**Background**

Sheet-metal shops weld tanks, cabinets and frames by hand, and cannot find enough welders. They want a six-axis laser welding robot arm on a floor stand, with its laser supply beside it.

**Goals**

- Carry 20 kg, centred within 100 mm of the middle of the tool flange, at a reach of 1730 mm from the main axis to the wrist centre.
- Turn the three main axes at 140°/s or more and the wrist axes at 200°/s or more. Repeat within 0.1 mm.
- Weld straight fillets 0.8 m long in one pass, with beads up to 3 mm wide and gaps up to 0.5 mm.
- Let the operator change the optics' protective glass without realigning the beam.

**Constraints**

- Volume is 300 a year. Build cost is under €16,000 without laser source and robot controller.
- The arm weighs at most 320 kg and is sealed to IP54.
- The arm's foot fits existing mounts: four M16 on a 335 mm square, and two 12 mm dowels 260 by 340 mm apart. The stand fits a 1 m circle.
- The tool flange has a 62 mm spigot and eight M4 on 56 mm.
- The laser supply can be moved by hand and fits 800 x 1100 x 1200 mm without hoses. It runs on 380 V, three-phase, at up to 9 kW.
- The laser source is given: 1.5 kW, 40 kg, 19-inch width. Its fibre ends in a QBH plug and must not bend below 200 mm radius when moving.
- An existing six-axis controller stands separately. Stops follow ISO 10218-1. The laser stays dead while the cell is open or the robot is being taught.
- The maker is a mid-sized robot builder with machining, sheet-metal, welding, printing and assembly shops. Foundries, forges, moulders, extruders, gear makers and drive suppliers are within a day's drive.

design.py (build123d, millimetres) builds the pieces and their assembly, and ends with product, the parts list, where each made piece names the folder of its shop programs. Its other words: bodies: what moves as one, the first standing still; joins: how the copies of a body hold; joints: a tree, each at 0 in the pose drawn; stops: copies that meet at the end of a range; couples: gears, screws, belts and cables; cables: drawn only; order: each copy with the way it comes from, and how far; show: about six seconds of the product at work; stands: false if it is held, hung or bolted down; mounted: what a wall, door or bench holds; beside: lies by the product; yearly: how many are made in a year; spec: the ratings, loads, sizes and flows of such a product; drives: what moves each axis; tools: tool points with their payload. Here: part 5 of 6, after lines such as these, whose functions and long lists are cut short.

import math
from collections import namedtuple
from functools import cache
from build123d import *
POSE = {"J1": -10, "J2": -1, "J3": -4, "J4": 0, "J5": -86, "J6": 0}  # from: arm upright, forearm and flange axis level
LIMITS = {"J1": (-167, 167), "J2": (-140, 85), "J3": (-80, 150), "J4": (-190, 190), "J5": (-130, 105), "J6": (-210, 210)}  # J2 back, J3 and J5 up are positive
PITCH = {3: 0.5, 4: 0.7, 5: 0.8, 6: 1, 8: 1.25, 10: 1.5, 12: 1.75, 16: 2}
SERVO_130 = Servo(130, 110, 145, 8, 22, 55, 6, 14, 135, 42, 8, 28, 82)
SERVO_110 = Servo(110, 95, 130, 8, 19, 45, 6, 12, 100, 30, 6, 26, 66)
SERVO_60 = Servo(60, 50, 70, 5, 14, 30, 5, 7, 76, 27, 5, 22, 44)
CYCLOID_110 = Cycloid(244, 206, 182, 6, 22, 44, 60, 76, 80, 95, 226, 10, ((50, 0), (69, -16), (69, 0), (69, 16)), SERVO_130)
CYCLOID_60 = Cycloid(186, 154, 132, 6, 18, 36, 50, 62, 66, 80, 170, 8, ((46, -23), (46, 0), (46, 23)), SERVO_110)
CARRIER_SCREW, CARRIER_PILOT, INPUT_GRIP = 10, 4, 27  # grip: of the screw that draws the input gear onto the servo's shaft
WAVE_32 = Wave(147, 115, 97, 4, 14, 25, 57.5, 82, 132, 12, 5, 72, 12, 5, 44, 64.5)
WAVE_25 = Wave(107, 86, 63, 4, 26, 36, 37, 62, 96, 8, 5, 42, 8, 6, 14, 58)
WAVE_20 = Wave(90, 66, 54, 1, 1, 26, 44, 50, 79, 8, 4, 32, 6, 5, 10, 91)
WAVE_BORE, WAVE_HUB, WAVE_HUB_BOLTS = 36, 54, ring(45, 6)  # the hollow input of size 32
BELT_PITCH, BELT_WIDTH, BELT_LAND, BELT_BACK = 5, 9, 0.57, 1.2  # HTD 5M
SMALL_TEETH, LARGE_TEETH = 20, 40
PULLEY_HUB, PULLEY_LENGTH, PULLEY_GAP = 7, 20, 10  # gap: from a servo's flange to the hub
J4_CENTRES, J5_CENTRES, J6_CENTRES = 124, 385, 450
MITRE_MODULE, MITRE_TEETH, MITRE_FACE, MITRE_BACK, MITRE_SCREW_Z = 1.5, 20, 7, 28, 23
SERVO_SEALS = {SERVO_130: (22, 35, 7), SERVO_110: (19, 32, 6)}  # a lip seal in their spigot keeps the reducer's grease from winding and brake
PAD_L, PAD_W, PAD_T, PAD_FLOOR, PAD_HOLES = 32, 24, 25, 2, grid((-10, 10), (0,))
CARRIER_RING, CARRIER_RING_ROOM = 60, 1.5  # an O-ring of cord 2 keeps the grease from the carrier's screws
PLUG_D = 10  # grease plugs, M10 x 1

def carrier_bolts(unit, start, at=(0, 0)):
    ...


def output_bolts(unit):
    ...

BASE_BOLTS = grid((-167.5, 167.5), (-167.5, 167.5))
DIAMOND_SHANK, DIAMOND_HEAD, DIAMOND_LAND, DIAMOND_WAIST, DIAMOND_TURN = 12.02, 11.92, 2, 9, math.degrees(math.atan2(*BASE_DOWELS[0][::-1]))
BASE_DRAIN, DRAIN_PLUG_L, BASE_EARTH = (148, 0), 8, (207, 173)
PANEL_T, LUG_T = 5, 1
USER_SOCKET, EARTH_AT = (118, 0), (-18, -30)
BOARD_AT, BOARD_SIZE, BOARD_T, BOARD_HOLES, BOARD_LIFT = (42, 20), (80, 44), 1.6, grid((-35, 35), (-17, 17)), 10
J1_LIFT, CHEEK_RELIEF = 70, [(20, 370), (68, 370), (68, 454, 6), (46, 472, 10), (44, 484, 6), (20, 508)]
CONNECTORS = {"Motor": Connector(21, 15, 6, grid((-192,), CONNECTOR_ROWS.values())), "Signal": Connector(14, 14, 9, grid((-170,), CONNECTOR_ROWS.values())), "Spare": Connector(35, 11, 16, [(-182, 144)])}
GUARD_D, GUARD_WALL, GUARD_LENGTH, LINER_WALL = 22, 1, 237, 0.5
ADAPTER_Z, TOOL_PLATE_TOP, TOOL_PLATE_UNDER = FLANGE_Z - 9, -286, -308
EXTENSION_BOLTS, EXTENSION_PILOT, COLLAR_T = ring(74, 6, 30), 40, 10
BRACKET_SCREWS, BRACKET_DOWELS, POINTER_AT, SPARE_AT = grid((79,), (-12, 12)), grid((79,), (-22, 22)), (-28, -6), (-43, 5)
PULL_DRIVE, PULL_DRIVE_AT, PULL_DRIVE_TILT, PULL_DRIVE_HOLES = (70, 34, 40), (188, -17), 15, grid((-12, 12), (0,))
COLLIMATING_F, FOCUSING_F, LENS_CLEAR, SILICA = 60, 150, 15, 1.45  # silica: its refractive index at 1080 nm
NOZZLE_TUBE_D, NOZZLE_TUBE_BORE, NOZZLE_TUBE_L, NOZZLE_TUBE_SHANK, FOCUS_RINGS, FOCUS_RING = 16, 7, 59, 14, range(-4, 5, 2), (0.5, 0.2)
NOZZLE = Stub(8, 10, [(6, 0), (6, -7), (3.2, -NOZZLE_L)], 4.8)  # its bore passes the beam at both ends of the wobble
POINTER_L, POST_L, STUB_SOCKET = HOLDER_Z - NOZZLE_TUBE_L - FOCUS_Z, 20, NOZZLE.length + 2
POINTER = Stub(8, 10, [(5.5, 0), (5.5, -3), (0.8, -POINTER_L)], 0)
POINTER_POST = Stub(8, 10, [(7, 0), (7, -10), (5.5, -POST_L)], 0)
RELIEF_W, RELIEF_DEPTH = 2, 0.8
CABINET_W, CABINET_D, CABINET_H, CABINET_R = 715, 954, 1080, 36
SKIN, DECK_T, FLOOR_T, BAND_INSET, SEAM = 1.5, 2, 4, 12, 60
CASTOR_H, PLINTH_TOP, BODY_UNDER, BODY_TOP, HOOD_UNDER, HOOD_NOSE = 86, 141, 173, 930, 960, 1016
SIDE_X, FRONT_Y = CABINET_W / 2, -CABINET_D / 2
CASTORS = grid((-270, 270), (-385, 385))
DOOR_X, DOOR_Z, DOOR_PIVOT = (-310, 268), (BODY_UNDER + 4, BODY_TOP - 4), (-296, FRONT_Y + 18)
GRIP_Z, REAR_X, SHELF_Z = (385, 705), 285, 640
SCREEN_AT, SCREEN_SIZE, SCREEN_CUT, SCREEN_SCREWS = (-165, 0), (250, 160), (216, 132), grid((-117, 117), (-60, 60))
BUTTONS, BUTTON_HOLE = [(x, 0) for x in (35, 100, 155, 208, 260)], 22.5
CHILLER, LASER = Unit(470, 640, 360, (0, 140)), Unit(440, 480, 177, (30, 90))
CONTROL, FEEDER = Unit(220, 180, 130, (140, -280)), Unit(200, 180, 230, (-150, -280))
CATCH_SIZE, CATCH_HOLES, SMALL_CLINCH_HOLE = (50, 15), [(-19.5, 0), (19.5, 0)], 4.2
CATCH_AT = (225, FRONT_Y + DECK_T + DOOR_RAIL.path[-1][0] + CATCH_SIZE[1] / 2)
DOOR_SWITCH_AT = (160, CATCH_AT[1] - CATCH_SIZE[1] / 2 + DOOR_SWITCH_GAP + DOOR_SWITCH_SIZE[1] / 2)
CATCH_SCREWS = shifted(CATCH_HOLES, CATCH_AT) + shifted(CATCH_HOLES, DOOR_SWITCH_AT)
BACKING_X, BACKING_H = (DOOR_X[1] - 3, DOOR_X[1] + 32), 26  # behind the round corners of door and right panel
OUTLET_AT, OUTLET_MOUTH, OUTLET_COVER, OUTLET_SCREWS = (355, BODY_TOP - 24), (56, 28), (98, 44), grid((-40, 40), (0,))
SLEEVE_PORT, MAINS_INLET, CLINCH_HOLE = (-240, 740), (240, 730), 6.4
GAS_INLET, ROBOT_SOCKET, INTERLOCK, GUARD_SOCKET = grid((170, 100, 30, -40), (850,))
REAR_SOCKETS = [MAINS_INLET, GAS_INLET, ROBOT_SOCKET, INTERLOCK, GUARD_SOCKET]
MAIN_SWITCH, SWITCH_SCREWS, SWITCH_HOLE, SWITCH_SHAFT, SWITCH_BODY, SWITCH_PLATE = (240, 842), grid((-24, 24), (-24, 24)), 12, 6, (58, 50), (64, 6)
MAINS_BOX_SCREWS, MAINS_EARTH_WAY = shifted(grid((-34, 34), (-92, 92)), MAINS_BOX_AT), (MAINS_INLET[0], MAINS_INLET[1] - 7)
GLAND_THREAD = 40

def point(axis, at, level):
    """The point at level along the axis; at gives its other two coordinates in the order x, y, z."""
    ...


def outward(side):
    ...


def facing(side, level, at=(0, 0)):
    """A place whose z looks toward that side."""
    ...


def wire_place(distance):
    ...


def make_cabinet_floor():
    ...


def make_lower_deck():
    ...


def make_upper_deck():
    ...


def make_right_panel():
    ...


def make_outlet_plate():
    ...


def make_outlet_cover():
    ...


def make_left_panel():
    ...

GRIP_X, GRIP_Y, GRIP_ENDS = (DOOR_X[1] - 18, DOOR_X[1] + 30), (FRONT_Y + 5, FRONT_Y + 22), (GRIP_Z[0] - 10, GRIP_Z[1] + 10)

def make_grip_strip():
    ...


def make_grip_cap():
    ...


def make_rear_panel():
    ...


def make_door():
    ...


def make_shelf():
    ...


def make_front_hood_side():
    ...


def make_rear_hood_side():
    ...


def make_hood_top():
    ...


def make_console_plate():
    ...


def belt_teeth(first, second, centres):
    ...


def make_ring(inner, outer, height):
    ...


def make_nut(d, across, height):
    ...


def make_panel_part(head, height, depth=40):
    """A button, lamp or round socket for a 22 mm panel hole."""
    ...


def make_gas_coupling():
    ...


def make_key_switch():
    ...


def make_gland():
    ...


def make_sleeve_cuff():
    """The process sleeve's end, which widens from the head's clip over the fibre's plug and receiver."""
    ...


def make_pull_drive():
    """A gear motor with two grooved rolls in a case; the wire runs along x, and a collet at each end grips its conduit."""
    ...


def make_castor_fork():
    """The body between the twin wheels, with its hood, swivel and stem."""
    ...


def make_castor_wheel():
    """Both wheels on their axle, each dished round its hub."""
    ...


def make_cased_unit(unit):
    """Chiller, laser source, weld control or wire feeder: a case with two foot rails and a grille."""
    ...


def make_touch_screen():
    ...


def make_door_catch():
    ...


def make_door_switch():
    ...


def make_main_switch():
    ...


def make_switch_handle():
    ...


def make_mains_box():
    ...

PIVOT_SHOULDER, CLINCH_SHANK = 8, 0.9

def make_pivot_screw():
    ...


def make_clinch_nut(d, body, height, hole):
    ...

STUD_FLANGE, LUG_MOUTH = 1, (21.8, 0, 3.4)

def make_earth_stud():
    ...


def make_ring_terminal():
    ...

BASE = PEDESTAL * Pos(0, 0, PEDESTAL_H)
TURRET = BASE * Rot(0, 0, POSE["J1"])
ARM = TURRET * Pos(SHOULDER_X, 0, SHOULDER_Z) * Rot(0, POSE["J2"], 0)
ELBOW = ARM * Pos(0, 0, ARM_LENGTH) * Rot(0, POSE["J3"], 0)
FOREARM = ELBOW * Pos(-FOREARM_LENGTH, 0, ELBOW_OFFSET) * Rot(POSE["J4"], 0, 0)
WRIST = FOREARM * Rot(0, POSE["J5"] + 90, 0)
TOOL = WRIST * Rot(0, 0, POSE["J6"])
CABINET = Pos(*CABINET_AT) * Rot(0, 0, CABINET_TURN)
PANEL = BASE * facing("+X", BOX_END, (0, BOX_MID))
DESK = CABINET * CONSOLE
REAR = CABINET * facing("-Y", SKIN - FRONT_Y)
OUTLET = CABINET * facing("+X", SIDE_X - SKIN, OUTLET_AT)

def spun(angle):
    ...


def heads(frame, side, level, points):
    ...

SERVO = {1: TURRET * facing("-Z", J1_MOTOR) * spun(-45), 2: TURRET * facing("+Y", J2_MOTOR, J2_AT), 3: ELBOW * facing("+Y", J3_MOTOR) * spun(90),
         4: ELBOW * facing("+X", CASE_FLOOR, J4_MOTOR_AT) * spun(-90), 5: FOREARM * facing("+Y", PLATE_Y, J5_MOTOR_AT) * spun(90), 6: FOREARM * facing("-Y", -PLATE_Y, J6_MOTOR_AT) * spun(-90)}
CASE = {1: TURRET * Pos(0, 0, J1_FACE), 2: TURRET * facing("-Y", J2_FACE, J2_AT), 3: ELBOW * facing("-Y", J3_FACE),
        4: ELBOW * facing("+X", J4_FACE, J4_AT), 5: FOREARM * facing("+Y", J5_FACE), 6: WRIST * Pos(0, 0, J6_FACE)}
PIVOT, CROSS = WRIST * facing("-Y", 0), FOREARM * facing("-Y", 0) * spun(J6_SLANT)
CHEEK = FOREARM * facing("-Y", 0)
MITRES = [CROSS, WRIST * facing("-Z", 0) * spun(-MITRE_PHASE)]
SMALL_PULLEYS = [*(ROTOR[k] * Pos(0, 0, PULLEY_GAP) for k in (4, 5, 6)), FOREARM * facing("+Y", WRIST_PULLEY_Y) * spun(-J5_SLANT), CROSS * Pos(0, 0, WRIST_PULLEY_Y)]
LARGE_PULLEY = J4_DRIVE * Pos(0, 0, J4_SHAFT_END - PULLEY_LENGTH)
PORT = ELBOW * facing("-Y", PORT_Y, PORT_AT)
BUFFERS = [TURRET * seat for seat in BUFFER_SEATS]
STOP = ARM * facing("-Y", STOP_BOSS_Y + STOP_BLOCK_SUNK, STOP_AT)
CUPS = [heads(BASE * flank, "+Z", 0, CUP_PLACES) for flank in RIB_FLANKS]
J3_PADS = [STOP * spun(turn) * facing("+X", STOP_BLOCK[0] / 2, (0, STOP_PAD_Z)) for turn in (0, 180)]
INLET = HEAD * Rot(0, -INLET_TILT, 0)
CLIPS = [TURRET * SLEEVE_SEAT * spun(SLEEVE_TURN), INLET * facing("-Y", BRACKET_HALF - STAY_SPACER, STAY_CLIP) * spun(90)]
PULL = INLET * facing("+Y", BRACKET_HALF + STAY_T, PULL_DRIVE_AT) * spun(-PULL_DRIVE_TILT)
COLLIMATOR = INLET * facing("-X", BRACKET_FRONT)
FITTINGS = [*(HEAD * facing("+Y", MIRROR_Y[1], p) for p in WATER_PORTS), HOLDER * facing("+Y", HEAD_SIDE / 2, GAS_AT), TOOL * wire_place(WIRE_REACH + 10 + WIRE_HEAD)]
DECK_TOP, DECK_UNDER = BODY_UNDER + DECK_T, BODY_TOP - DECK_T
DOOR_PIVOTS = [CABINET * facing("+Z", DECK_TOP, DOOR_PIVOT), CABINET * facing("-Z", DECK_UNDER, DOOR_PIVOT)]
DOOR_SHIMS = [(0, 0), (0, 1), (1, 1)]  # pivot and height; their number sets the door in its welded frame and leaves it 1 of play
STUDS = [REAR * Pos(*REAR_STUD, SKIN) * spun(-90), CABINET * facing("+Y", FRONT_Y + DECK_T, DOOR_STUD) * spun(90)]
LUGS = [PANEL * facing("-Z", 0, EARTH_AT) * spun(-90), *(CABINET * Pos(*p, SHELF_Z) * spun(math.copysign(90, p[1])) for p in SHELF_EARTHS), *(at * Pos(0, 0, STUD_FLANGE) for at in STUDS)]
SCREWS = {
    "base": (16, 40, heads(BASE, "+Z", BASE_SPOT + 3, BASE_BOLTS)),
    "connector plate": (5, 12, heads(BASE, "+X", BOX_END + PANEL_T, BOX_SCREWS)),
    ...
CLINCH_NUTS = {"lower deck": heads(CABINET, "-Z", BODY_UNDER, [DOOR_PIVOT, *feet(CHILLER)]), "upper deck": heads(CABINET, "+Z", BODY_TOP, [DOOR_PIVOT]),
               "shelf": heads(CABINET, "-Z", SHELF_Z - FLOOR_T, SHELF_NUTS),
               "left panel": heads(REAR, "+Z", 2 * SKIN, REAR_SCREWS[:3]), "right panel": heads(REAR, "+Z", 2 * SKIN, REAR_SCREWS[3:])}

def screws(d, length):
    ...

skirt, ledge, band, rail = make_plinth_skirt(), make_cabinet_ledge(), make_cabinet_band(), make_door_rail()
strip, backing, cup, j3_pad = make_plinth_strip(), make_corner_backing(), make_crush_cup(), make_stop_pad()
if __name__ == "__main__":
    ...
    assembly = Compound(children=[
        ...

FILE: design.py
        INLET * make_sleeve_cuff(),  # Sleeve cuff-1
        PULL * make_pull_drive(),  # Pull drive-1
        CABINET * Pos(0, 0, CASTOR_H) * make_cabinet_floor(),  # Cabinet floor-1
        *[CABINET * Pos(*p, CASTOR_H + FLOOR_T) * make_nut(12, 19, 10) for p in CASTORS],  # Weld nut
        *[CABINET * Pos(*p) * spun(40) * make_castor_fork() for p in CASTORS],  # Castor fork
        *[CABINET * Pos(*p) * spun(40) * make_castor_wheel() for p in CASTORS],  # Castor wheel
        *[CABINET * spun(turn) * skirt for turn in (0, 180)],  # Plinth skirt
        *[CABINET * spun(turn) * facing("-Y", FRONT_Y + SKIN) * strip for turn in (0, 180)],  # Plinth strip
        *[CABINET * Pos(0, 0, z) * ledge for z in (PLINTH_TOP - DECK_T, HOOD_UNDER)],  # Cabinet ledge
        *[CABINET * Pos(0, 0, z) * spun(turn) * band for z in (CASTOR_H + FLOOR_T, BODY_TOP) for turn in (0, 180)],  # Cabinet band
        CABINET * Pos(0, 0, BODY_UNDER) * make_lower_deck(),  # Lower deck-1
        CABINET * Pos(0, 0, DECK_UNDER) * make_upper_deck(),  # Upper deck-1
        CABINET * make_right_panel(),  # Right panel-1
        CABINET * make_left_panel(),  # Left panel-1
        CABINET * make_grip_strip(),  # Grip strip-1
        *[CABINET * Pos(0, 0, z) * make_grip_cap() for z in (GRIP_ENDS[0] - SKIN, GRIP_ENDS[1])],  # Grip cap
        *[CABINET * facing("-Y", FRONT_Y + BAND_INSET + SKIN, (0, z)) * backing for z in (DECK_TOP, DECK_UNDER - BACKING_H)],  # Corner backing
        CABINET * facing("+X", SIDE_X - 2 * SKIN) * make_outlet_plate(),  # Outlet plate-1
        *[at * make_clinch_nut(3, 6.3, 1.5, SMALL_CLINCH_HOLE) for at in heads(OUTLET, "-Z", -SKIN, OUTLET_SCREWS)],  # Outlet nut
        OUTLET * make_outlet_cover(),  # Outlet cover-1
        CABINET * make_shelf(),  # Shelf-1
        CABINET * make_front_hood_side(),  # Front hood side-1
        CABINET * make_rear_hood_side(),  # Rear hood side-1
        CABINET * make_hood_top(),  # Hood top-1
        REAR * make_rear_panel(),  # Rear panel-1
        REAR * facing("-Z", 0, SLEEVE_PORT) * make_gland(),  # Sleeve gland-1
        REAR * Pos(*SLEEVE_PORT, SKIN) * make_nut(GLAND_THREAD, 50, 7),  # Gland nut-1
        REAR * facing("-Z", 0, MAINS_INLET) * make_panel_part(24, 18, 22),  # Mains inlet-1
        REAR * facing("-Z", 0, INTERLOCK) * make_panel_part(20, 16, 22),  # Interlock socket-1
        REAR * facing("-Z", 0, GUARD_SOCKET) * make_panel_part(22, 16, 22),  # Guard socket-1
        REAR * Pos(*MAIN_SWITCH, SKIN) * make_main_switch(),  # Main switch-1
        REAR * facing("-Z", 0, MAIN_SWITCH) * make_switch_handle(),  # Switch handle-1
        REAR * Pos(0, 0, SKIN) * make_mains_box(),  # Mains box-1
        REAR * facing("-Z", 0, GAS_INLET) * make_gas_coupling(),  # Gas coupling-1
        CABINET * facing("-Y", FRONT_Y + DECK_T) * make_door(),  # Door-1
        *[CABINET * Pos(sum(DOOR_X) / 2, FRONT_Y + DECK_T, z) * Rot(0, turn, 0) * rail for z, turn in zip(DOOR_Z, (0, 180))],  # Door rail
        *[at * Pos(0, 0, CLINCH_SHANK - DECK_T) * make_pivot_screw() for at in DOOR_PIVOTS],  # Pivot screw
        *[DOOR_PIVOTS[k] * Pos(0, 0, z) * make_ring(6.2, 14, 1) for k, z in DOOR_SHIMS],  # Pivot washer
        CABINET * Pos(*CATCH_AT, DECK_TOP) * make_door_catch(),  # Door catch-1
        CABINET * Pos(*DOOR_SWITCH_AT, DECK_TOP) * make_door_switch(),  # Door switch-1
        *[at * make_clinch_nut(5, 8.7, 2, CLINCH_HOLE) for seats in CLINCH_NUTS.values() for at in seats],  # Clinch nut
        *[at * make_clinch_nut(3, 6.3, 1.5, SMALL_CLINCH_HOLE) for at in heads(CABINET, "-Z", BODY_UNDER, CATCH_SCREWS)],  # Catch nut
        *[at * make_earth_stud() for at in STUDS],  # Earth stud
        *[at * make_ring_terminal() for at in LUGS],  # Ring terminal
        *[at * Pos(0, 0, STUD_FLANGE + LUG_T) * make_nut(5, 8, 4.7) for at in STUDS],  # Earth nut
        CABINET * Pos(0, 0, DECK_TOP) * make_cased_unit(CHILLER),  # Chiller-1
        CABINET * Pos(0, 0, SHELF_Z) * make_cased_unit(LASER),  # Laser source-1
        CABINET * Pos(0, 0, SHELF_Z) * make_cased_unit(CONTROL),  # Weld control-1
        CABINET * Pos(0, 0, SHELF_Z) * make_cased_unit(FEEDER),  # Wire feeder-1
        DESK * make_console_plate(),  # Console plate-1
        DESK * Pos(*SCREEN_AT, SKIN) * make_touch_screen(),  # Touch screen-1
        DESK * Pos(*BUTTONS[0], SKIN) * make_panel_part(40, 34),  # Stop button-1
        DESK * Pos(*BUTTONS[1], SKIN) * make_key_switch(),  # Key switch-1
        DESK * Pos(*BUTTONS[2], SKIN) * make_panel_part(30, 20),  # Red button-1
        DESK * Pos(*BUTTONS[3], SKIN) * make_panel_part(30, 20),  # Orange button-1
        DESK * Pos(*BUTTONS[4], SKIN) * make_panel_part(30, 20),  # Green button-1
        *[at * make_nut(22, 27, 5) for at in (*heads(DESK, "-Z", -SKIN, BUTTONS), PANEL * facing("-Z", 0, USER_SOCKET), *heads(REAR, "+Z", SKIN, REAR_SOCKETS))],  # Panel nut
        *screws(3, 6),  # Screw M3x6
        *screws(3, 8),  # Screw M3x8
        *screws(3, 10),  # Screw M3x10
        *screws(4, 8),  # Screw M4x8
        *screws(4, 10),  # Screw M4x10
        *screws(4, 12),  # Screw M4x12
        *screws(4, 16),  # Screw M4x16
        *screws(4, 30),  # Screw M4x30
        *screws(4, 65),  # Screw M4x65
        *screws(4, 70),  # Screw M4x70
        *screws(5, 6),  # Screw M5x6
        *screws(5, 10),  # Screw M5x10
        *screws(5, 12),  # Screw M5x12
        *screws(5, 16),  # Screw M5x16
        *screws(5, 20),  # Screw M5x20
        *screws(6, 12),  # Screw M6x12
        *screws(6, 16),  # Screw M6x16
        *screws(6, 20),  # Screw M6x20
        *screws(6, 25),  # Screw M6x25
        *screws(6, 40),  # Screw M6x40
        *screws(8, 16),  # Screw M8x16
        *screws(8, 25),  # Screw M8x25
        *screws(8, 30),  # Screw M8x30
        *screws(8, 35),  # Screw M8x35
        *screws(10, 35),  # Screw M10x35
        *screws(10, 40),  # Screw M10x40
        *screws(16, 40),  # Screw M16x40
    ])


# ================================================================ the product's description
def copies(piece, *numbers):
    return [f"{piece}-{k}" for k in numbers or (1,)]


def each(piece, count):
    return copies(piece, *range(1, count + 1))


def firsts(names):
    return [f"{name}-1" for name in names.split(", ")]


def bolts(*joints):
    """The copies of the screws of these joints."""
    listed = [(joint, f"Screw M{d}x{length}") for joint, (d, length, seats) in SCREWS.items() for _ in seats]
    return [f"{piece}-{[p for _, p in listed[:k + 1]].count(piece)}" for k, (joint, piece) in enumerate(listed) if joint in joints]

def halves(half):
    """The sockets or the plugs on the elbow's plug plate."""
    return [name for kind, size in CONNECTORS.items() for name in each(f"{kind} {half}", len(size.places))]


def clinch_nuts(sheet):
    return [f"Clinch nut-{k}" for k, name in enumerate((name for name, seats in CLINCH_NUTS.items() for _ in seats), 1) if name == sheet]


def servo(k, parts="frame, stator, bearings, brake, shield, encoder"):
    name, number = {1: ("Main", 1), 2: ("Main", 2), 3: ("Elbow", 1)}.get(k, ("Wrist", k - 3))
    return [f"{name} servo {part}-{number}" for part in parts.split(", ")]


def reducer(k, parts):
    name, number = {1: ("Main", 1), 2: ("Main", 2), 3: ("Elbow", 1)}.get(k, (f"J{k}", 1))
    return [f"{name} reducer {part}-{number}" for part in parts.split(", ")]


def at(frame, *xyz):
    return [round(v, 3) for v in (frame * Pos(*(xyz or (0, 0, 0)))).position]


def toward(frame, side):
    return [round(v, 6) for v in (frame * Pos(outward(side))).position - frame.position]


def made(names, material, finish):
    return {name: {"folder": name.lower().replace(" ", "_"), "material": material, "finish": finish} for name in names.split(", ")}


def bought(name, material, finish, grams, threads=()):
    return {"bought": name, "material": material, "finish": finish, "grams": grams} | ({"threads": threads} if threads else {})


def threads(d, start, end, points=((0, 0),), male=False, pitch=None, axis="Z"):
    return [{"male": male, "d": d, "pitch": pitch or PITCH[d], "from": list(point(axis, p, start)), "to": list(point(axis, p, end))} for p in points]


def servo_pieces(name, sold_as, kilos, s, finishes):
    tapped = threads(6, s.reach, s.reach - 16) if s.side > 100 else ()
    parts = [("frame", "aluminium", finishes[0], 0.25), ("stator", "electrical steel and copper", "copper", 0.27), ("rotor", "steel", "bright steel", 0.2),
             ("bearings", "bearing steel", "bright steel", 0.03), ("brake", "steel", finishes[1], 0.2), ("shield", "aluminium", finishes[2], 0.03), ("encoder", "aluminium", finishes[3], 0.02)]
    seal = {f"{name} servo seal": bought(sold_as, "rubber NBR", "black rubber", 7)} if s in SERVO_SEALS else {}
    return {f"{name} servo {part}": bought(sold_as, material, finish, round(1000 * kilos * share), tapped if part == "rotor" else ()) for part, material, finish, share in parts} | seal


def cycloid_pieces(name, sold_as, kilos, unit):
    parts = [("case", BLUE, 0.26), ("carrier", "bright steel", 0.53), ("discs", "grey steel", 0.12), ("bearings", "bright steel", 0.06), ("input", "blackened steel", 0.03)]
    return {f"{name} reducer {part}": bought(sold_as, "hardened steel", finish, round(1000 * kilos * share), threads(CARRIER_SCREW, 0, unit.flange - 1, carrier_bolts(unit, 0)) if part == "carrier" else ())
            for part, finish, share in parts} | {f"{name} reducer seal": bought(sold_as, "rubber NBR", "black rubber", 30)}


def wave_pieces(name, sold_as, kilos, unit):
    hub = threads(4, unit.end, unit.end - 6.5, WAVE_HUB_BOLTS) if unit is WAVE_32 else ()
    return {f"{name} reducer housing": bought(sold_as, "alloy steel", "blackened steel", round(700 * kilos)),
            f"{name} reducer flexspline": bought(sold_as, "alloy steel", "bright steel", round(210 * kilos), threads(unit.out_screw, 0, 11, output_bolts(unit))),
            f"{name} reducer wave generator": bought(sold_as, "alloy steel", "bright steel", round(90 * kilos), hub)}


def bearing_pieces(name, sold_as, grams):
    return {f"{name} bearing {part} ring": bought(sold_as, "bearing steel", "bright steel", round(grams * share)) for part, share in (("inner", 0.35), ("outer", 0.65))}


BLUE, SKY, SLATE, WHITE, TRIM = "#2a55cf paint", "#0f9be0 paint", "#403e52 paint", "#eeeeee paint", "#1e7fe8 paint"
OLIVE, EARTH, WATER = "#55552a fabric", "#9ab82a plastic", "black plastic"
PANEL_THREAD = threads(22, 0, -14, male=True, pitch=1.5)
PIECES = {
    **made("Pedestal foot, Pedestal wall, Service wall, Gusset, Pedestal top", "mild steel S235", SLATE),
    **made("Base", "cast iron", BLUE), **made("Turret, Lower arm", "ductile iron", BLUE), **made("Connector plate", "mild steel S235", BLUE),
    **made("Elbow housing, Cable box, Belt cover, Forearm, Right cover, Left cover, Wrist body", "aluminium A356", SKY),
    **made("Port plate, J4 servo plate, Wrist servo plate, Tie strip, Plug plate", "mild steel S235", "zinc steel"), **made("Tie plate", "steel DC01", BLUE),
    **made("Stop block, Crush cup", "mild steel S235", "blackened steel"), **made("Sleeve stay", "aluminium 6061-T6", "black paint"),
    **made("J4 drive shaft, Trunnion, Cross shaft, Tool flange", "alloy steel 42CrMo4", "blackened steel"),
    **made("Pivot seat, Guard tube, Tool plate, Head bracket, Collimator block, Mirror body, Lens block, Nozzle holder, Wire clamp", "aluminium 6061-T6", "aluminium"),
    **made("Tool adapter, Extension collar, Extension tube", "aluminium 6061-T6", "#e8e8e0 paint"), **made("Window drawer", "aluminium 6061-T6", "black anodised aluminium"),
    **made("Nozzle tube", "stainless steel 303", "stainless steel"), **made("Nozzle, Wire tip", "copper", "copper"), **made("Teach pointer, Pointer post, Wire holder", "brass C360", "brass"),
    **made("Guard bush", "acetal (POM)", "black plastic"), **made("Cover gasket", "rubber NBR", "black rubber"), **made("Battery board", "FR4", "green plastic"),
    **made("Cabinet floor, Shelf", "mild steel S235", WHITE), **made("Cabinet band, Grip strip, Grip cap, Corner backing, Outlet plate", "steel DC01", TRIM), **made("Console plate", "steel DC01", "#77787a paint"),
    **made("Outlet cover", "steel DC01", "#a8aaae paint"), **made("Mirror cover", "aluminium 6061-T6", "#e8e8e0 paint"),
    **made("Plinth skirt, Plinth strip, Cabinet ledge, Lower deck, Upper deck, Right panel, Left panel, Front hood side, Rear hood side, Hood top, Rear panel, Door, Door rail", "steel DC01", WHITE),
    **servo_pieces("Main", "AC servo motor 130, 3 kW, 14.3 N m at 2000 rpm, 3000 at most, with shaft seal, 24 V brake and 17-bit absolute encoder", 13, SERVO_130, ("#2444b0 paint", BLUE, BLUE, BLUE)),
    **servo_pieces("Elbow", "AC servo motor 110, 1.8 kW, 6 N m, 3000 rpm, with shaft seal, 24 V brake and 17-bit absolute encoder", 6.8, SERVO_110, ("black paint", "black paint", "#a8a8a8 paint", "#58585a paint")),
    **servo_pieces("Wrist", "AC servo motor 60, 400 W, 1.27 N m, 5000 rpm, with 24 V brake and 17-bit absolute encoder", 1.6, SERVO_60, ("aluminium", "aluminium", "black paint", "black plastic")),
    **cycloid_pieces("Main", "cycloidal reducer 110, 111 to 1, 1078 N m, with main bearings, seal and input gear", 17.4, CYCLOID_110),
    **cycloid_pieces("Elbow", "cycloidal reducer 60, 111 to 1, 600 N m, with main bearings, seal and input gear", 8, CYCLOID_60),
    **wave_pieces("J4", "strain wave reducer, hollow unit 32, 50 to 1, 76 N m, with crossed roller bearing and seals", 4.4, WAVE_32),
    **wave_pieces("J5", "strain wave reducer, sealed unit 25 with input shaft, 80 to 1, 63 N m, with crossed roller bearing", 1.7, WAVE_25),
    **wave_pieces("J6", "strain wave reducer, sealed high-torque unit 20 with input shaft, 50 to 1, 33 N m, with crossed roller bearing", 1.4, WAVE_20),
    **bearing_pieces("J4", "ball bearing 6807-2RS, 35 x 47 x 7", 29), **bearing_pieces("Pivot", "ball bearing 6808-2RS, 40 x 52 x 7", 33), **bearing_pieces("Cross", "ball bearing 6902-2RS, 15 x 28 x 7", 17),
    **{f"{name} O-ring": bought(f"O-ring {d} x 2", "rubber NBR", "black rubber", d // 50) for name, d in (("Main reducer", 202), ("Elbow reducer", 150), ("Main servo", 106), ("Elbow servo", 91))},
    "Lens O-ring": {"bought": "ORING 16x2"}, "Carrier O-ring": {"bought": f"ORING {CARRIER_RING}x2"},
    "Pivot seal": bought("rotary shaft seal 45 x 62 x 8", "rubber NBR", "black rubber", 14),
    "Large pulley": bought("timing pulley HTD 5M, 40 teeth, 9 mm belt, bore 35, keyway", "aluminium 6061", "aluminium", 85, threads(4, 17.5, 23.5, [(0, PULLEY_HUB / 2)], axis="Y")),
    "Small pulley": bought("timing pulley HTD 5M, 20 teeth, 9 mm belt, bore 14, keyway", "aluminium 6061", "aluminium", 25, threads(4, 7, 13, [(0, PULLEY_HUB / 2)], axis="Y")),
    **{f"J{k} belt": bought(f"timing belt HTD 5M, 9 wide, endless, {BELT_PITCH * belt_teeth(n, SMALL_TEETH, c)} long", "rubber", "black rubber", c // 14) | {"flexible": True}
       for k, n, c in ((4, LARGE_TEETH, J4_CENTRES), (5, SMALL_TEETH, J5_CENTRES), (6, SMALL_TEETH, J6_CENTRES))},
    "Mitre gear": bought("mitre bevel gear, module 1.5, 20 teeth, hardened, bore 10, keyway", "hardened steel", "blackened steel", 42, threads(4, 5, 11, [(0, MITRE_SCREW_Z)], axis="Y")),
    "Pulley key": bought("parallel key DIN6885 A 5 x 5 x 14", "steel C45", "bright steel", 2.5), "Gear key": bought("parallel key DIN6885 A 3 x 3 x 14", "steel C45", "bright steel", 1),
    "Shaft key": bought("parallel key DIN6885-3 A 10 x 6 x 22, low form", "steel C45", "bright steel", 9),
    "Shim": bought("shim ring 15 x 19 x 1", "steel", "bright steel", 1), "Gear shim": bought("shim ring DIN988 10 x 16 x 0.5", "steel", "bright steel", 0.5),
    "Hub set screw": {"bought": "ISO4026 M4x6"}, "Clamp set screw": {"bought": "ISO4026 M4x6"}, "Clip nut": {"bought": "ISO4032 M6"}, "Clinch nut": {"bought": "CLINCH M5"},
    "Catch nut": {"bought": "CLINCH M3"}, "Outlet nut": {"bought": "CLINCH M3"}, "Earth nut": {"bought": "ISO4032 M5"}, "Ring terminal": bought("insulated cable lug with an eye for M5, 4 to 6 mm2", "copper, tinned", "tin", 1.6),
    "Earth stud": bought("weld stud M5 x 12, ISO 13918 PT, steel 4.8, copper plated", "mild steel S235", "copper plated steel", 1.6, threads(5, 2, 12, male=True)),
    "Base dowel": {"bought": "ISO2338 12x24"}, "Flange dowel": {"bought": "ISO2338 4x14"}, "Base washer": {"bought": "ISO7089 M16"},
    "Diamond pin": bought(f"diamond dowel pin 12 x 24, shank p6, head {DIAMOND_HEAD}, hardened and ground", "hardened steel", "bright steel", 17),
    "Tool dowel": {"bought": "ISO2338 4x14"}, "Head dowel": {"bought": "ISO2338 4x8"}, "Water plug": {"bought": "ISO4026 M8x8", "material": "stainless steel 304", "finish": "stainless steel"},
    **{f"Screw M{d}x{length}": {"bought": f"ISO4762 M{d}x{length}", "finish": "blackened steel"} for d, length, _ in SCREWS.values()},
    "Grease plug": bought("screw plug DIN908 M10x1 with seal", "steel", "zinc steel", 7, threads(PLUG_D, 0, -8, male=True, pitch=1)),
    "Drain plug": bought("sintered bronze drain and breather plug M10x1", "sintered bronze", "bronze", 4, threads(PLUG_D, 0, -DRAIN_PLUG_L, male=True, pitch=1)),
    "Drum seal": bought("V-ring seal VL-350", "rubber NBR", "black rubber", 55),
    "Stop buffer": bought("polyurethane buffer 50 x 25, 92 Shore A, bonded to a steel washer for M8", "polyurethane", "black plastic", 90),
    "Elbow stop pad": bought(f"polyurethane buffer block {PAD_L} x {PAD_W} x {PAD_T}, 92 Shore A, bonded to a steel plate", "polyurethane", "black plastic", 30),
    "Harness socket": bought("heavy-duty bulkhead connector, size 16 B, 500 V, with 6 contacts of 40 A, 12 of 16 A, 12 of 10 A and earth", "aluminium", "grey paint", 240),
    "Encoder socket": bought("heavy-duty bulkhead connector, size 10 B, with 42 signal contacts", "aluminium", "grey paint", 190),
    "Interlock socket": bought("round panel socket M22, 8 contacts, keyed", "brass", "nickel", 35, PANEL_THREAD),
    "Guard socket": bought("round panel socket M22, 12 contacts, keyed", "brass", "nickel", 38, PANEL_THREAD),
    "User socket": bought("round panel socket M22, 16 contacts", "brass", "nickel", 40, PANEL_THREAD),
    "Panel nut": bought("panel nut M22 x 1.5", "brass", "nickel", 9, threads(22, 0, 5, pitch=1.5)),
    "Standoff": bought("hexagon standoff M3 x 10, male and female", "brass", "brass", 2, threads(3, 0, -PANEL_T, male=True) + threads(3, BOARD_LIFT, 3)),
    "Battery pack": bought("encoder battery pack 3.6 V, two lithium cells ER14505 in a case", "ABS", "black plastic", 55),
    "Trunk socket": bought("heavy-duty surface connector housing, size 10 B, with locking levers, three cable entries and modules of 12 contacts of 20 A 500 V, twice 25 of 5 A, and earth", "aluminium", "grey paint", 330),
    "Trunk plug": bought("heavy-duty connector hood, size 10 B, with an M32 gland and modules of 12 contacts of 20 A 500 V, twice 25 of 5 A, and earth", "aluminium", "grey paint", 260),
    **{f"{kind} {half}": bought(f"keyed crimp connector, {size.ways}-way {sold_as}, 600 V {19 if kind == 'Motor' else 9} A", "PA66 V-0", "white plastic", 6)
       for kind, size in CONNECTORS.items() for half, sold_as in (("socket", "snap-in panel socket"), ("plug", "plug with latching clips"))},
    "Hose clip": bought("P-clip 36 mm, band 16 wide, M6", "steel", "zinc steel", 30), "Trunk clip": bought("P-clip 18 mm, band 16 wide, M6", "steel", "zinc steel", 20),
    "Stay spacer": bought("spacer sleeve 6.4 x 14 x 7", "steel", "zinc steel", 6),
    "Hose guide": bought("sliding dress-pack holder, bore 34, 100 long, split, with trumpet mouths and a foot for M6", "PA6", "black plastic", 110),
    "Sleeve cuff": bought("end cuff of the process sleeve, 30 to 50, closed by hook-and-loop tape", "canvas", OLIVE, 15) | {"flexible": True},
    "Turret stiffener": bought("split bend stiffener for a 30 sleeve, tapered both ways, 200 long", "rubber EPDM", "#55552a plastic", 100),
    "Head stiffener": bought("split bend stiffener for a 30 sleeve, tapered one way, 110 long", "rubber EPDM", "#55552a plastic", 55),
    "Pull drive": bought("in-line wire pull unit for push-pull feeding, 0.8 to 1.6 mm, 60 N, with tachometer, 24 V 20 W", "aluminium", "black paint", 380, threads(4, 0, 9, PULL_DRIVE_HOLES)),
    "Harness grommet": bought("split rubber grommet for a 40 hole, for cables of 12, 10, 10, 10, 8, 7 and 7", "rubber", "black rubber", 28),
    "Guard liner": bought("PTFE liner sleeve 19.8 x 0.5 with a flared end and a slit snap bead", "PTFE", "white plastic", 18),
    "Lead clamp": bought("split rubber cable clamp grommet for a 50 hole, with two ears, for cables of 6, 6, 5 and 5", "rubber", "black rubber", 24),
    "Guard O-ring": bought(f"O-ring {GUARD_D} x 2", "rubber NBR", "black rubber", 0.3),
    "Hose fitting": bought("push-in fitting M5 for 6 mm tube", "brass", "nickel", 6, threads(5, 0, -4, male=True)),
    "Port grommet": bought("split rubber cable entry for a 25 hole in 3 mm sheet, for cables of 9, 7, 5 and 5", "rubber", "black rubber", 16),
    "Sleeve gland": bought("split cable gland M40 x 1.5, clamping 22 to 32", "PA6", "black plastic", 50, threads(GLAND_THREAD, 0, -12, male=True, pitch=1.5)),
    "Gland nut": bought("split lock nut M40 x 1.5", "PA6", "black plastic", 8, threads(GLAND_THREAD, 0, 7, pitch=1.5)),
    "Lead grommet": bought("split rubber grommet for a 25 hole in a 5 mm wall, for cables of 6, 6, 5 and 5", "rubber", "black rubber", 8),
    "Hole plug": bought("closing plug for a 6.8 hole", "rubber EPDM", "#0f9be0 plastic", 0.6),
    "Box grommet": bought("split rubber grommet for a 25 hole in a 5 mm wall, for a cable of 18", "rubber", "black rubber", 6), "Tunnel plug": bought("closing plug for an 84 hole", "rubber EPDM", "#1468b0 plastic", 30),
    **{f"{name} lens": bought(f"fused silica lens 20 mm, f {focal}, coated for 1080 nm", "glass", "clear", 2) for name, focal in (("Collimating", COLLIMATING_F), ("Focusing", FOCUSING_F))},
    "Cover glass": bought("fused silica protective window 20 x 2", "glass", "clear", 1.4),
    "Scanner": bought("galvanometer scanner with mirror, 15 V", "aluminium", "black paint", 40),
    "Fibre receiver": bought("QBH fibre receiver with bayonet clamp and interlock, M20 x 1", "stainless steel", "stainless steel", 140, threads(20, -4, -14, male=True, pitch=1)),
    "Fibre plug": bought("QBH fibre plug, water-cooled, the end of the laser's delivery fibre", "stainless steel", "stainless steel", 130),
    "Weld nut": bought("hexagon weld nut DIN929 M12", "mild steel S235", "steel", 15, threads(12, 0, 10)),
    "Castor fork": bought("twin-wheel swivel castor 65, stem M12 x 18, 100 kg", "steel", "chrome", 330, threads(12, CASTOR_H, CASTOR_H + 18, male=True)),
    "Castor wheel": bought("twin-wheel swivel castor 65, stem M12 x 18, 100 kg", "PA6", "black plastic", 150),
    "Pivot screw": bought("shoulder screw 6 x 8, M5", "steel", "blackened steel", 5, threads(5, 0, -8, male=True)), "Pivot washer": bought("nylon washer 6.2 x 14 x 1", "PA6", "white plastic", 0.3),
    "Door catch": bought("magnetic catch 50 x 15, 6 kg", "ABS", "white plastic", 15),
    "Chiller": bought("built-in water chiller with compressor, condenser, fan, tank, pump, filter and a flow and temperature alarm contact, 380 V 3 kW", "steel", "grey paint", 62000),
    "Laser source": bought("ytterbium fibre laser 1.5 kW, 19 inch, 4 U, 380 V 5 kW", "steel", "dark grey paint", 40000),
    "Weld control": bought("weld control unit with circuit breakers, two two-channel safety relays (stop and guard), two laser contactors in series, a chiller contactor, "
                           "24 V supply, scanner driver and gas valve, 380 V, in a closed case", "steel", "grey paint", 6800),
    "Main switch": bought("load-break main switch IEC 60947-3, four poles, 690 V 32 A, for front mounting", "PA6", "black plastic", 220, threads(4, 0, 12, SWITCH_SCREWS)),
    "Switch handle": bought("isolator handle with front plate 64 x 64, lockable by padlock", "PA6", "red plastic", 50),
    "Mains box": bought("insulating terminal box 84 x 200 x 70, UL94 V-0, with two glands and M4 inserts", "PC", "grey plastic", 190, threads(4, 0, 11, MAINS_BOX_SCREWS)),
    "Door switch": bought("inductive safety switch, two channels, 24 V, range 4", "PBT", "yellow plastic", 30),
    "Wire feeder": bought("wire feeder with a 5 kg spool and a torque-controlled push drive, 0.8 to 1.6 mm, 24 V 60 W", "steel", "grey paint", 9000),
    "Mains inlet": bought("round panel inlet M22, three phases, neutral and earth, 500 V 28 A", "PA6", "black plastic", 22, PANEL_THREAD),
    "Gas coupling": bought("bulkhead quick coupling M22 for 6 mm tube", "brass", "brass", 90, PANEL_THREAD),
    "Touch screen": bought("touch panel 10 inch, 24 V 8 W", "ABS", "dark grey plastic", 900, threads(4, 0, 9, SCREEN_SCREWS)),
    "Stop button": bought("emergency stop button 22 mm, 2 NC", "PA6", "red plastic", 50, PANEL_THREAD), "Key switch": bought("key switch 22 mm", "zinc", "chrome", 60, PANEL_THREAD),
    **{f"{colour} button": bought(f"lit push button 22 mm, 24 V, {colour.lower()}", "PA6", f"{colour.lower()} plastic", 35, PANEL_THREAD) for colour in ("Red", "Orange", "Green")},
}
for name, stub in (("Nozzle", NOZZLE), ("Teach pointer", POINTER), ("Pointer post", POINTER_POST)):
    PIECES[name]["threads"] = threads(stub.thread, RELIEF_W, stub.length, male=True, pitch=1)
PIECES["Pointer post"]["threads"] += threads(POINTER.thread, -POST_L, STUB_SOCKET - POST_L, pitch=1)
PIECES["Nozzle tube"]["threads"] = threads(NOZZLE.thread, -NOZZLE_TUBE_L, STUB_SOCKET - NOZZLE_TUBE_L, pitch=1)
PIECES["Tool plate"]["threads"] = threads(NOZZLE.thread, TOOL_PLATE_UNDER, TOOL_PLATE_UNDER + 12, [POINTER_AT, SPARE_AT], pitch=1)

CASE_PARTS, CARRIER_PARTS = "case, bearings, seal, O-ring", "carrier, discs"
BODIES = {
    "base": ["Base-1"],
    "turret": ["Turret-1", "Harness grommet-1", "Trunk socket-1", "Trunk plug-1", "Tie plate-1", "Hose clip-1", "Turret stiffener-1", *each("Stop buffer", 2), *copies("Grease plug", 2, 3, 7), *[c for k in (1, 2) for c in servo(k) + servo(k, "seal, O-ring") + reducer(k, CASE_PARTS)],
               *bolts("J1 case", "J2 case", "J1 servo", "J2 servo", "buffer 1", "buffer 2", "trunk socket", "turret clip", "tie plate")],
    "lower arm": [*firsts("Lower arm, Stop block, Hose guide"), *each("Elbow stop pad", 2), *copies("Grease plug", 4, 5), *each("Trunk clip", 2), *copies("Carrier O-ring", 2, 3),
                  *reducer(2, CARRIER_PARTS), *reducer(3, CARRIER_PARTS), *bolts("J2 output", "J3 output", "stop block", "J3 pad 1", "J3 pad 2", "arm clips", "arm guide")],
    "elbow": [*firsts("Elbow housing, Cable box, Port plate, Port grommet, J4 reducer housing, J4 bearing outer ring, J4 belt, J4 servo plate, Belt cover, Guard tube, Guard liner, "
                      "Box grommet, Lead grommet, Tie strip, Plug plate"), "Hose guide-2", "Grease plug-6", *halves("socket"), *halves("plug"),
              *servo(3), *servo(3, "seal, O-ring"), *servo(4), *reducer(3, CASE_PARTS), *bolts("J3 case", "J3 servo", "J4 servo", "plug plate", "elbow guide", "tie strip", "port", "cable box", "J4 case", "J4 plate", "belt cover")],
    "forearm": [*firsts("Forearm, Guard bush, Guard O-ring, Lead clamp, Tunnel plug, Right cover, Left cover, J4 reducer flexspline, J5 reducer housing, J5 belt, J6 belt, Pivot seat, Pivot bearing outer ring, Pivot seal"), *each("Cover gasket", 2), *each("Wrist servo plate", 2),
                *each("Hole plug", 8), *servo(5), *servo(6), *bolts("J4 output", "J5 case", "pivot seat", "J5 plate", "J6 plate", "J5 servo", "J6 servo", "right cover", "left cover")],
    "wrist": [*firsts("Wrist body, Trunnion, J5 reducer flexspline, J6 reducer housing, Pivot bearing inner ring"), *each("Cross bearing outer ring", 2), *copies("Grease plug", 8, 9), *bolts("J5 output", "trunnion", "J6 case")],
    "tool": [*firsts("Tool flange, J6 reducer flexspline, Flange dowel, Tool adapter, Extension tube, Tool plate, Teach pointer, Head bracket, Fibre receiver, Collimator block, Mirror body, Mirror cover, Scanner, Lens block, Cover glass, "
                     "Collimating lens, Focusing lens, Nozzle holder, Nozzle tube, Wire clamp, Wire holder, Wire tip, Pointer post, Window drawer, Water plug, Fibre plug, Sleeve stay, Stay spacer, Pull drive, Sleeve cuff, Head stiffener"),
             *each("Extension collar", 2), *each("Lens O-ring", 3), *each("Nozzle", 2), *each("Clamp set screw", 3), *each("Hose fitting", 4), *each("Tool dowel", 4), *each("Head dowel", 8), "Hose clip-2", "Clip nut-1",
             *bolts("J6 output", "adapter", "extension", "tool plate", "bracket", "collimator", "lens block", "scanner", "mirror cover", "drawer", "stay", "stay clip", "pull drive")],
    **{f"J{k} rotor": servo(k, "rotor") + reducer(k, "input") + bolts(f"J{k} input") for k in (1, 2, 3)},
    **{f"J{k} rotor": [*servo(k, "rotor"), f"Small pulley-{k - 3}", f"Hub set screw-{k - 3}"] for k in (4, 5, 6)},
    "J4 input": [*firsts("J4 reducer wave generator, J4 drive shaft, J4 bearing inner ring, Large pulley, Shaft key"), "Hub set screw-6", *bolts("J4 hub")],
    "J5 input": ["J5 reducer wave generator-1", "Small pulley-4", "Hub set screw-4"],
    "J6 cross shaft": [*firsts("Cross shaft, Mitre gear, Gear key, Gear shim, Shim, Pulley key"), "Small pulley-5", *copies("Hub set screw", 5, 7), *each("Cross bearing inner ring", 2)],
    "J6 input": ["J6 reducer wave generator-1", "Mitre gear-2", "Hub set screw-8"],
    "door": ["Door-1", *each("Door rail", 2), "Earth stud-2", "Ring terminal-6", "Earth nut-2"],
}


def joined(how, piece, others):
    return [[piece, other, how] for other in others]


WALLS = [*each("Pedestal wall", 5), "Service wall-1"]
# The pedestal is MAG welded, the extension TIG welded, the cabinet stitch welded; the wire tip is hard soldered with silver.
# The corner seams of the pedestal's walls and the butt seams of the cabinet's rings are welded too, but are not listed
# Connector plate, port plate, J4 servo plate, cable box, belt cover and the wrist's flanges are bedded on liquid gasket, which is no piece
JOINS = [
    *joined("weld", "Pedestal foot-1", WALLS + each("Gusset", 6)), *joined("weld", "Pedestal top-1", WALLS),
    *[[wall, gusset, "weld"] for wall, gusset in zip(WALLS, each("Gusset", 6))],
    *joined("press", "Pedestal top-1", firsts("Base dowel, Diamond pin")), ["Flange dowel-1", "Tool flange-1", "press"],
    ["J4 bearing inner ring-1", "J4 drive shaft-1", "press"], ["Guard tube-1", "Belt cover-1", "glue"],
    ["Tunnel plug-1", "Forearm-1", "press"], ["Harness grommet-1", "Turret-1", "press"], ["Guard liner-1", "Guard tube-1", "snap"], ["Lead clamp-1", "Forearm-1", "press"],
    ["Port grommet-1", "Port plate-1", "press"], *joined("press", "Cable box-1", firsts("Box grommet, Lead grommet")), *joined("press", "Forearm-1", each("Hole plug", 8)),
    ["Pivot seat-1", "Pivot seal-1", "press"], ["Trunnion-1", "Pivot bearing inner ring-1", "press"], ["Drum seal-1", "Base-1", "press"], ["Fibre plug-1", "Fibre receiver-1", "clamp"],
    ["Tool adapter-1", "Tool dowel-1", "press"], ["Tool plate-1", "Tool dowel-2", "press"], *joined("press", "Head bracket-1", copies("Tool dowel", 3, 4) + each("Head dowel", 2)),
    *joined("press", "Collimator block-1", copies("Head dowel", 3, 4)), *joined("press", "Lens block-1", copies("Head dowel", 5, 6, 7, 8)),
    *joined("press", "Cross shaft-1", each("Cross bearing inner ring", 2)),
    *joined("weld", "Extension tube-1", each("Extension collar", 2)), ["Wire tip-1", "Wire holder-1", "solder"],
    ["Hose clip-1", "Turret stiffener-1", "clamp"], ["Hose clip-2", "Head stiffener-1", "clamp"], ["Head stiffener-1", "Sleeve cuff-1", "press"],
    ["Trunk socket-1", "Trunk plug-1", "snap"], *[[*pair, "snap"] for pair in zip(halves("socket"), halves("plug"))], *joined("snap", "Plug plate-1", halves("socket")),
    *joined("weld", "Cabinet floor-1", each("Weld nut", 4) + each("Plinth skirt", 2) + each("Plinth strip", 2) + each("Cabinet band", 2)),
    *joined("weld", "Cabinet ledge-1", each("Plinth skirt", 2) + each("Plinth strip", 2)),
    *joined("weld", "Lower deck-1", each("Cabinet band", 2)), *[join for sheet in firsts("Lower deck, Shelf, Upper deck") for join in joined("weld", sheet, firsts("Right panel, Left panel"))],
    ["Corner backing-1", "Lower deck-1", "weld"], ["Corner backing-2", "Upper deck-1", "weld"], ["Outlet plate-1", "Right panel-1", "weld"], *joined("press", "Outlet plate-1", each("Outlet nut", 2)),
    ["Grip strip-1", "Right panel-1", "weld"], *joined("weld", "Grip strip-1", each("Grip cap", 2)), *joined("weld", "Door-1", each("Door rail", 2)), *joined("weld", "Upper deck-1", copies("Cabinet band", 3, 4)),
    *joined("weld", "Cabinet ledge-2", copies("Cabinet band", 3, 4) + firsts("Front hood side, Rear hood side")), *joined("weld", "Hood top-1", firsts("Front hood side, Rear hood side")),
    ["Earth stud-1", "Rear panel-1", "weld"], ["Earth stud-2", "Door-1", "weld"], *joined("press", "Lower deck-1", each("Catch nut", 4)),
    *[join for sheet in CLINCH_NUTS for join in joined("press", f"{sheet.capitalize()}-1", clinch_nuts(sheet))],
]


def hinge(name, on, moves, frame, side="+Z", **more):
    return {"name": name, "type": "hinge", "on": on, "moves": moves, "at": at(frame), "axis": toward(frame, side), **more}


LINKS = ["base", "turret", "lower arm", "elbow", "forearm", "wrist", "tool"]
AXES = {1: "+Z", 2: "-Z", 3: "-Z", 4: "+Z", 5: "+Z", 6: "+Z"}
JOINTS = [
    *[hinge(f"J{k}", LINKS[k - 1], LINKS[k], CASE[k], side, range=[limit - POSE[f"J{k}"] for limit in LIMITS[f"J{k}"]]) for k, side in AXES.items()],
    *[hinge(f"J{k} rotor", on, f"J{k} rotor", SERVO[k]) for k, on in enumerate(("turret", "turret", "elbow", "elbow", "forearm", "forearm"), 1)],
    *[hinge(f"J{k} input", LINKS[k - 1], f"J{k} input", CASE[k]) for k in (4, 5, 6)],
    hinge("J6 cross shaft", "wrist", "J6 cross shaft", PIVOT),  # its belt passes J5, which so turns J6 by a fiftieth; the controller takes that off
    hinge("door", "base", "door", DOOR_PIVOTS[0], "-Z", range=[0, 91], holds_by="hand"),  # a magnet holds it shut
]
COUPLES = [
    *[{"follows": f"J{k} rotor", "drive": f"J{k}", "ratio": ratio, "between": reducer(k, "input, carrier"), "unit": True} for k, ratio in ((1, 111), (2, 111), (3, -111))],
    *[{"follows": f"J{k} input", "drive": f"J{k}", "ratio": ratio, "between": reducer(k, "wave generator, flexspline"), "unit": True} for k, ratio in ((4, -50), (5, -80), (6, -50))],
    {"follows": "J4 rotor", "drive": "J4 input", "between": ["Small pulley-1", "Large pulley-1"], "belt": "J4 belt-1"},
    {"follows": "J5 rotor", "drive": "J5 input", "between": ["Small pulley-2", "Small pulley-4"], "belt": "J5 belt-1"},
    {"follows": "J6 cross shaft", "drive": "J6 input", "ratio": 1, "between": each("Mitre gear", 2)},
    {"follows": "J6 rotor", "drive": "J6 cross shaft", "between": ["Small pulley-3", "Small pulley-5"], "belt": "J6 belt-1"},
]
# Rated torque: the servo's x ratio x 0.8 (cycloidal) or 0.7 (strain wave), or the reducer's own rating where that is less.
DRIVES = [{"joint": f"J{k}", "by": servo(k, "stator, rotor"), "rated": rated, "peak": peak, "speed": speed, "brake": True} | ({"with": "J5"} if k == 6 else {})
          for k, (rated, peak, speed) in enumerate(((1078, 2695, 159), (1078, 2695, 159), (530, 1500, 159), (76, 216, 280), (63, 137, 240), (33, 73, 483)), 1)]


def put(names, frame=None, side="+Z", travel=60, *further):
    """A step: from that side of the frame, after the further moves, which are listed from the place outward."""
    names = names.split(", ") if isinstance(names, str) else names
    if further:
        return {"put": names, "path": [[travel * v for v in toward(frame, side)], *further]}
    return {"put": names} | ({"from": toward(frame, side), "travel": travel} if frame is not None else {})


def stretched(names):
    return {"put": names, "in_place": "opened"}  # a closed O-ring is stretched over its spigot, a split stiffener opened round its sleeve


def move(frame, *xyz):
    return [round(b - a, 3) for a, b in zip(at(frame), at(frame, *xyz))]


def fasten(joint, *further):
    _, length, seats = SCREWS[joint]
    return put(bolts(joint), seats[0], "+Z", length + 5, *further)


def sideways(names, frame, side, travel, moves):
    """Steps for copies that each come in from a side of their own."""
    return [put(name, frame, side, travel, move(frame, *xy, 0)) for name, xy in zip(names, moves)]


def aside(name, *steps):
    return {"group": name, "steps": list(steps)}


def pulley_steps(k):
    return put(f"Small pulley-{k}", SMALL_PULLEYS[k - 1], "+Z", 30), put(f"Hub set screw-{k}", SMALL_PULLEYS[k - 1], "+Y", 10)


def big_servo_steps(k):
    return aside(f"J{k} servo", put(servo(k) + servo(k, "rotor, seal")), stretched(servo(k, "O-ring")), put(reducer(k, "input"), SERVO[k]), fasten(f"J{k} input"))


def cycloid_steps(k):
    return (aside(f"J{k} reducer", put(reducer(k, "case, bearings, seal, carrier, discs")), stretched(reducer(k, "O-ring"))), put(f"@J{k} reducer", CASE[k], "-Z", 100), fasten(f"J{k} case"))


def small_servo_steps(k, plate):
    return (aside(f"J{k} servo", put(plate), put(servo(k) + servo(k, "rotor"), SERVO[k], "-Z", 40), fasten(f"J{k} servo"), *pulley_steps(k - 3)),
            put(f"@J{k} servo", SERVO[k], "+Z", 160), {"put": [f"J{k} belt-1"], "in_place": "wound"}, fasten(f"J{k} plate"))  # the endless belt is slipped on while the plate is slack


def wave(k):
    return put(reducer(k, "housing, flexspline, wave generator"))


def screwed_on(piece, joint, seats):
    """Steps for copies that each go onto a seat of their own."""
    return [step for k, seat in enumerate(seats, 1) for step in (put(f"{piece}-{k}", seat, "+Z", 20), fasten(f"{joint} {k}"))]


def cup_steps(k):
    return put(each("Crush cup", 3 * k)[-3:], CUPS[k - 1][0], "+Z", 20), fasten(f"cups {k}")


def stud_steps(k):
    return [put(name, STUDS[k - 1], "+Z", 20) for name in (f"Earth stud-{k}", f"Ring terminal-{k + 4}", f"Earth nut-{k}")]


def with_nuts(sheet):
    return aside(sheet, put(f"{sheet.capitalize()}-1"), put(clinch_nuts(sheet) + each("Catch nut", 4) * (sheet == "lower deck"), CLINCH_NUTS[sheet][0], "+Z", 10))


PEDESTAL_STEPS = [
    put("Pedestal foot-1"), *[put(name, BASE, "+Z", 220) for name in WALLS], put(each("Gusset", 6), BASE, "+Z", 220), put("Pedestal top-1", BASE), put("Base dowel-1, Diamond pin-1", BASE)]
BASE_STEPS = [
    aside("connector plate", put("Connector plate-1"), put("Harness socket-1, Encoder socket-1", PANEL), fasten("sockets"), put("User socket-1", PANEL), put("Panel nut-6", PANEL, "-Z"),
          put("Ring terminal-1", PANEL, "-Z"), fasten("earth"), put(each("Standoff", 4), PANEL, "-Z"), put("Battery board-1", PANEL, "-Z"), fasten("board"), put("Battery pack-1", PANEL, "-Z"), fasten("battery")),
    aside("turret", put("Turret-1"), *cycloid_steps(1), put(copies("Grease plug", 2, 7), TURRET, "+Z", 15), put("Harness grommet-1", TURRET), put("Trunk socket-1", TURRET), fasten("trunk socket"), put("Trunk plug-1", TURRET),
          *screwed_on("Stop buffer", "buffer", BUFFERS), put("Hose clip-1", CLIPS[0]), fasten("turret clip"), put("Tie plate-1", TURRET, "+Z", 350), fasten("tie plate")),
    aside("base", put("Base-1"), *cup_steps(1), *cup_steps(2), put("Drain plug-1", BASE, "-Z"), put("Drum seal-1", BASE), put("Carrier O-ring-1", BASE),
          put("@turret", BASE, "+Z", 100), fasten("J1 output"), put("Grease plug-1", BASE, "-Z"), put("@connector plate", PANEL), fasten("connector plate")),
    put("@base", BASE), *sideways(each("Base washer", 4) + bolts("base"), BASE, "+Z", 45, 2 * [(0, y) for _, y in BASE_BOLTS])]
ARM_STEPS = [
    *cycloid_steps(2), put("Grease plug-3", TURRET, "-Y"), big_servo_steps(2), put("@J2 servo", TURRET, "-Y", 110), fasten("J2 servo"),
    aside("lower arm", put("Lower arm-1"), put(copies("Carrier O-ring", 2, 3), ARM, "-Y")), put("@lower arm", ARM, "+Y"), fasten("J2 output"),
    # The J1 servo comes down beside the cheek, moves over to the axis under the cheek's relief and drops into its reducer; it leaves the finished robot the same way.
    big_servo_steps(1), put("@J1 servo", TURRET, "+Z", J1_LIFT, move(TURRET, 25, -25, 0), move(TURRET, 0, 0, 460)), fasten("J1 servo"),
    aside("stop block", put("Stop block-1"), *screwed_on("Elbow stop pad", "J3 pad", J3_PADS)), put("@stop block", STOP), fasten("stop block"),
    put([*each("Trunk clip", 2), "Hose guide-1"], ARM, "+Y"), fasten("arm clips"), fasten("arm guide"),
    aside("elbow", put("Elbow housing-1"), *cycloid_steps(3), put("Grease plug-6", ELBOW, "-Y"), big_servo_steps(3), put("@J3 servo", ELBOW, "-Y", 140), fasten("J3 servo")),
    put("@elbow", ELBOW, "-Y"), fasten("J3 output"), put(copies("Grease plug", 4, 5), ARM, "+Y"),
    aside("J4 reducer", wave(4), put("J4 drive shaft-1", ELBOW, "+X"), fasten("J4 hub")), put("@J4 reducer", ELBOW, "-X", 230), fasten("J4 case"),
    put("J4 bearing inner ring-1, J4 bearing outer ring-1", ELBOW, "+X"), put("Shaft key-1", LARGE_PULLEY, "+X", 8), put("Large pulley-1", ELBOW, "+X"), put("Hub set screw-6", LARGE_PULLEY, "+Y", 18, move(ELBOW, 60, 0, 0)),
    *small_servo_steps(4, "J4 servo plate-1"), aside("forearm", put("Forearm-1"), put("Lead clamp-1", FOREARM, "-X", 240), put("Guard O-ring-1", FOREARM, "+X"), put("Guard bush-1", FOREARM, "+X"),
                                                     put(each("Hole plug", 4), FOREARM, "+Y"), put(copies("Hole plug", 5, 6, 7, 8), FOREARM, "-Y")),
    put("@forearm", FOREARM, "-X"), fasten("J4 output"), put("Tunnel plug-1", FOREARM, "-X", 170)]
WRIST_STEPS = [
    put("Wrist body-1", FOREARM, "-X", 130), aside("J5 reducer", wave(5), *pulley_steps(4)), put("@J5 reducer", FOREARM, "+Y"), fasten("J5 case"), fasten("J5 output"),
    aside("J6 reducer", wave(6), put("Mitre gear-2", WRIST), put("Hub set screw-8", MITRES[1], "+Y", 10)), put("@J6 reducer", WRIST, "-Z", 80), fasten("J6 case"),
    # Each bearing is pressed on by its inner ring, while its outer ring slides into the bore.
    aside("cross shaft", put("Cross shaft-1"), put("Cross bearing inner ring-1, Cross bearing outer ring-1", CROSS, "+Z", 80)),
    aside("cross drive", put("Trunnion-1"), put("@cross shaft", CROSS, "-Z", 80), put("Cross bearing inner ring-2, Cross bearing outer ring-2", CROSS),
          put("Shim-1", CROSS), put("Gear shim-1", CROSS, "-Z"), put("Gear key-1, Pulley key-1", CROSS, "+X", 8), put("Mitre gear-1", CROSS, "-Z"), put("Hub set screw-7", CROSS, "+Y", 10), *pulley_steps(5)),
    put("@cross drive", CROSS, "+Z", 90), fasten("trunnion"), put("Grease plug-8", WRIST, "-X", 15), put("Grease plug-9", WRIST, "+X", 15),
    aside("pivot seat", put("Pivot seat-1"), put("Pivot seal-1", CHEEK, "-Z")), put("@pivot seat", CHEEK), fasten("pivot seat"), put("Pivot bearing inner ring-1, Pivot bearing outer ring-1", CHEEK),
    *small_servo_steps(5, "Wrist servo plate-1"), *small_servo_steps(6, "Wrist servo plate-2"), put("Tool flange-1", TOOL, "-Z"), fasten("J6 output"), put("Flange dowel-1", TOOL, "-Z")]

COVER_STEPS = [
    put("Cover gasket-1", FOREARM, "+Y"), put("Right cover-1", FOREARM, "+Y"), fasten("right cover"), put("Cover gasket-2", FOREARM, "-Y"), put("Left cover-1", FOREARM, "-Y"), fasten("left cover"),
    aside("belt cover", put("Belt cover-1"), put("Guard tube-1", ELBOW, "-X"), put("Guard liner-1", ELBOW, "+X", GUARD_LENGTH + 5)), put("@belt cover", ELBOW, "+X", GUARD_LENGTH + 5), fasten("belt cover"),
    aside("port", put("Port plate-1"), put("Port grommet-1", PORT)), put("@port", PORT), fasten("port"),
    aside("plug plate", put("Plug plate-1"), put(halves("socket"), ELBOW, "-Y", 20)), put("@plug plate", ELBOW, "+Y"), fasten("plug plate"), put(halves("plug"), ELBOW, "+Y", 20),
    aside("cable box", put("Cable box-1"), put("Box grommet-1, Lead grommet-1", ELBOW, "+X")), put("@cable box", ELBOW, "+Y"), fasten("cable box"), put("Hose guide-2", ELBOW, "+Y"), fasten("elbow guide"),
    put("Tie strip-1", ELBOW, "-Y"), fasten("tie strip"), stretched(["Turret stiffener-1"])]
HEAD_STEPS = [
    aside("adapter", put("Tool adapter-1"), put("Tool dowel-1", TOOL, "-Z")), put("@adapter", TOOL, "-Z"), fasten("adapter"),
    aside("extension", put("Extension collar-2"), put("Extension tube-1", TOOL), put("Extension collar-1", TOOL)), put("@extension", TOOL, "-Z"),
    *sideways(bolts("extension"), TOOL, "-Z", 25, EXTENSION_BOLTS),
    aside("collimator", put("Collimator block-1"), put(copies("Head dowel", 3, 4), COLLIMATOR), put("Collimating lens-1", COLLIMATOR), put("Lens O-ring-1", COLLIMATOR)),
    aside("lens block", put("Lens block-1"), put(copies("Head dowel", 5, 6), TOOL, "-Z"), put(copies("Head dowel", 7, 8), TOOL), put("Focusing lens-1", TOOL), put("Lens O-ring-2", TOOL)),
    aside("drawer", put("Window drawer-1"), put("Cover glass-1", TOOL), put("Lens O-ring-3", TOOL)),
    aside("bracket", put("Head bracket-1"), put(copies("Tool dowel", 3, 4), TOOL), put(each("Head dowel", 2), COLLIMATOR)),
    aside("wire guide", put("Wire holder-1"), put("Wire tip-1", TOOL * wire_place(0), "-Z"), put("Hose fitting-4", FITTINGS[3])),
    aside("tool plate", put("Tool plate-1"), put("Tool dowel-2", TOOL), put("Pointer post-1, Nozzle-2", TOOL, "-Z"), put("Teach pointer-1", TOOL, "-Z")),
    aside("stay", put("Sleeve stay-1"), put("Pull drive-1", PULL), fasten("pull drive")),
    aside("head", put("Mirror body-1"), put("Water plug-1, Scanner-1", TOOL), fasten("scanner"), put("Mirror cover-1", TOOL, "-Y"), fasten("mirror cover"),
          put("@collimator", INLET, "+X"), put("@bracket", INLET, "+X"), fasten("collimator"), put("Fibre receiver-1", INLET, "+X"),
          put("@lens block", TOOL, "-Z"), put("Nozzle holder-1", TOOL, "-Z"), fasten("lens block"), *[put(f"Hose fitting-{k + 1}", FITTINGS[k]) for k in range(3)],
          put("Nozzle tube-1", TOOL, "-Z"), put("Clamp set screw-3", TOOL, "+Y", 15), put("Nozzle-1", TOOL, "-Z"), put("Wire clamp-1", TOOL, "-Z", 100),
          put("@wire guide", TOOL * wire_place(0), "+Z", 85), put(each("Clamp set screw", 2), TOOL, "-Y", 15), put("@drawer", TOOL, "-X"), fasten("drawer"),
          put("@tool plate", TOOL), fasten("bracket"), put("Fibre plug-1", INLET, "+X"), put("@stay", INLET, "+Y"), fasten("stay"),
          fasten("stay clip"), *[put(name, INLET, "-Y") for name in ("Stay spacer-1", "Hose clip-2")],
          {"put": ["Sleeve cuff-1"], "in_place": "wound"}, stretched(["Head stiffener-1"]), put("Clip nut-1", INLET, "-Y")),
    put("@head", TOOL, "-Z"), *sideways(bolts("tool plate"), TOOL, "+Z", 25, EXTENSION_BOLTS)]
BY_THE_DOOR, BY_THE_REAR = move(CABINET, 0, -400, 0), move(CABINET, 0, CABINET_D, 0)
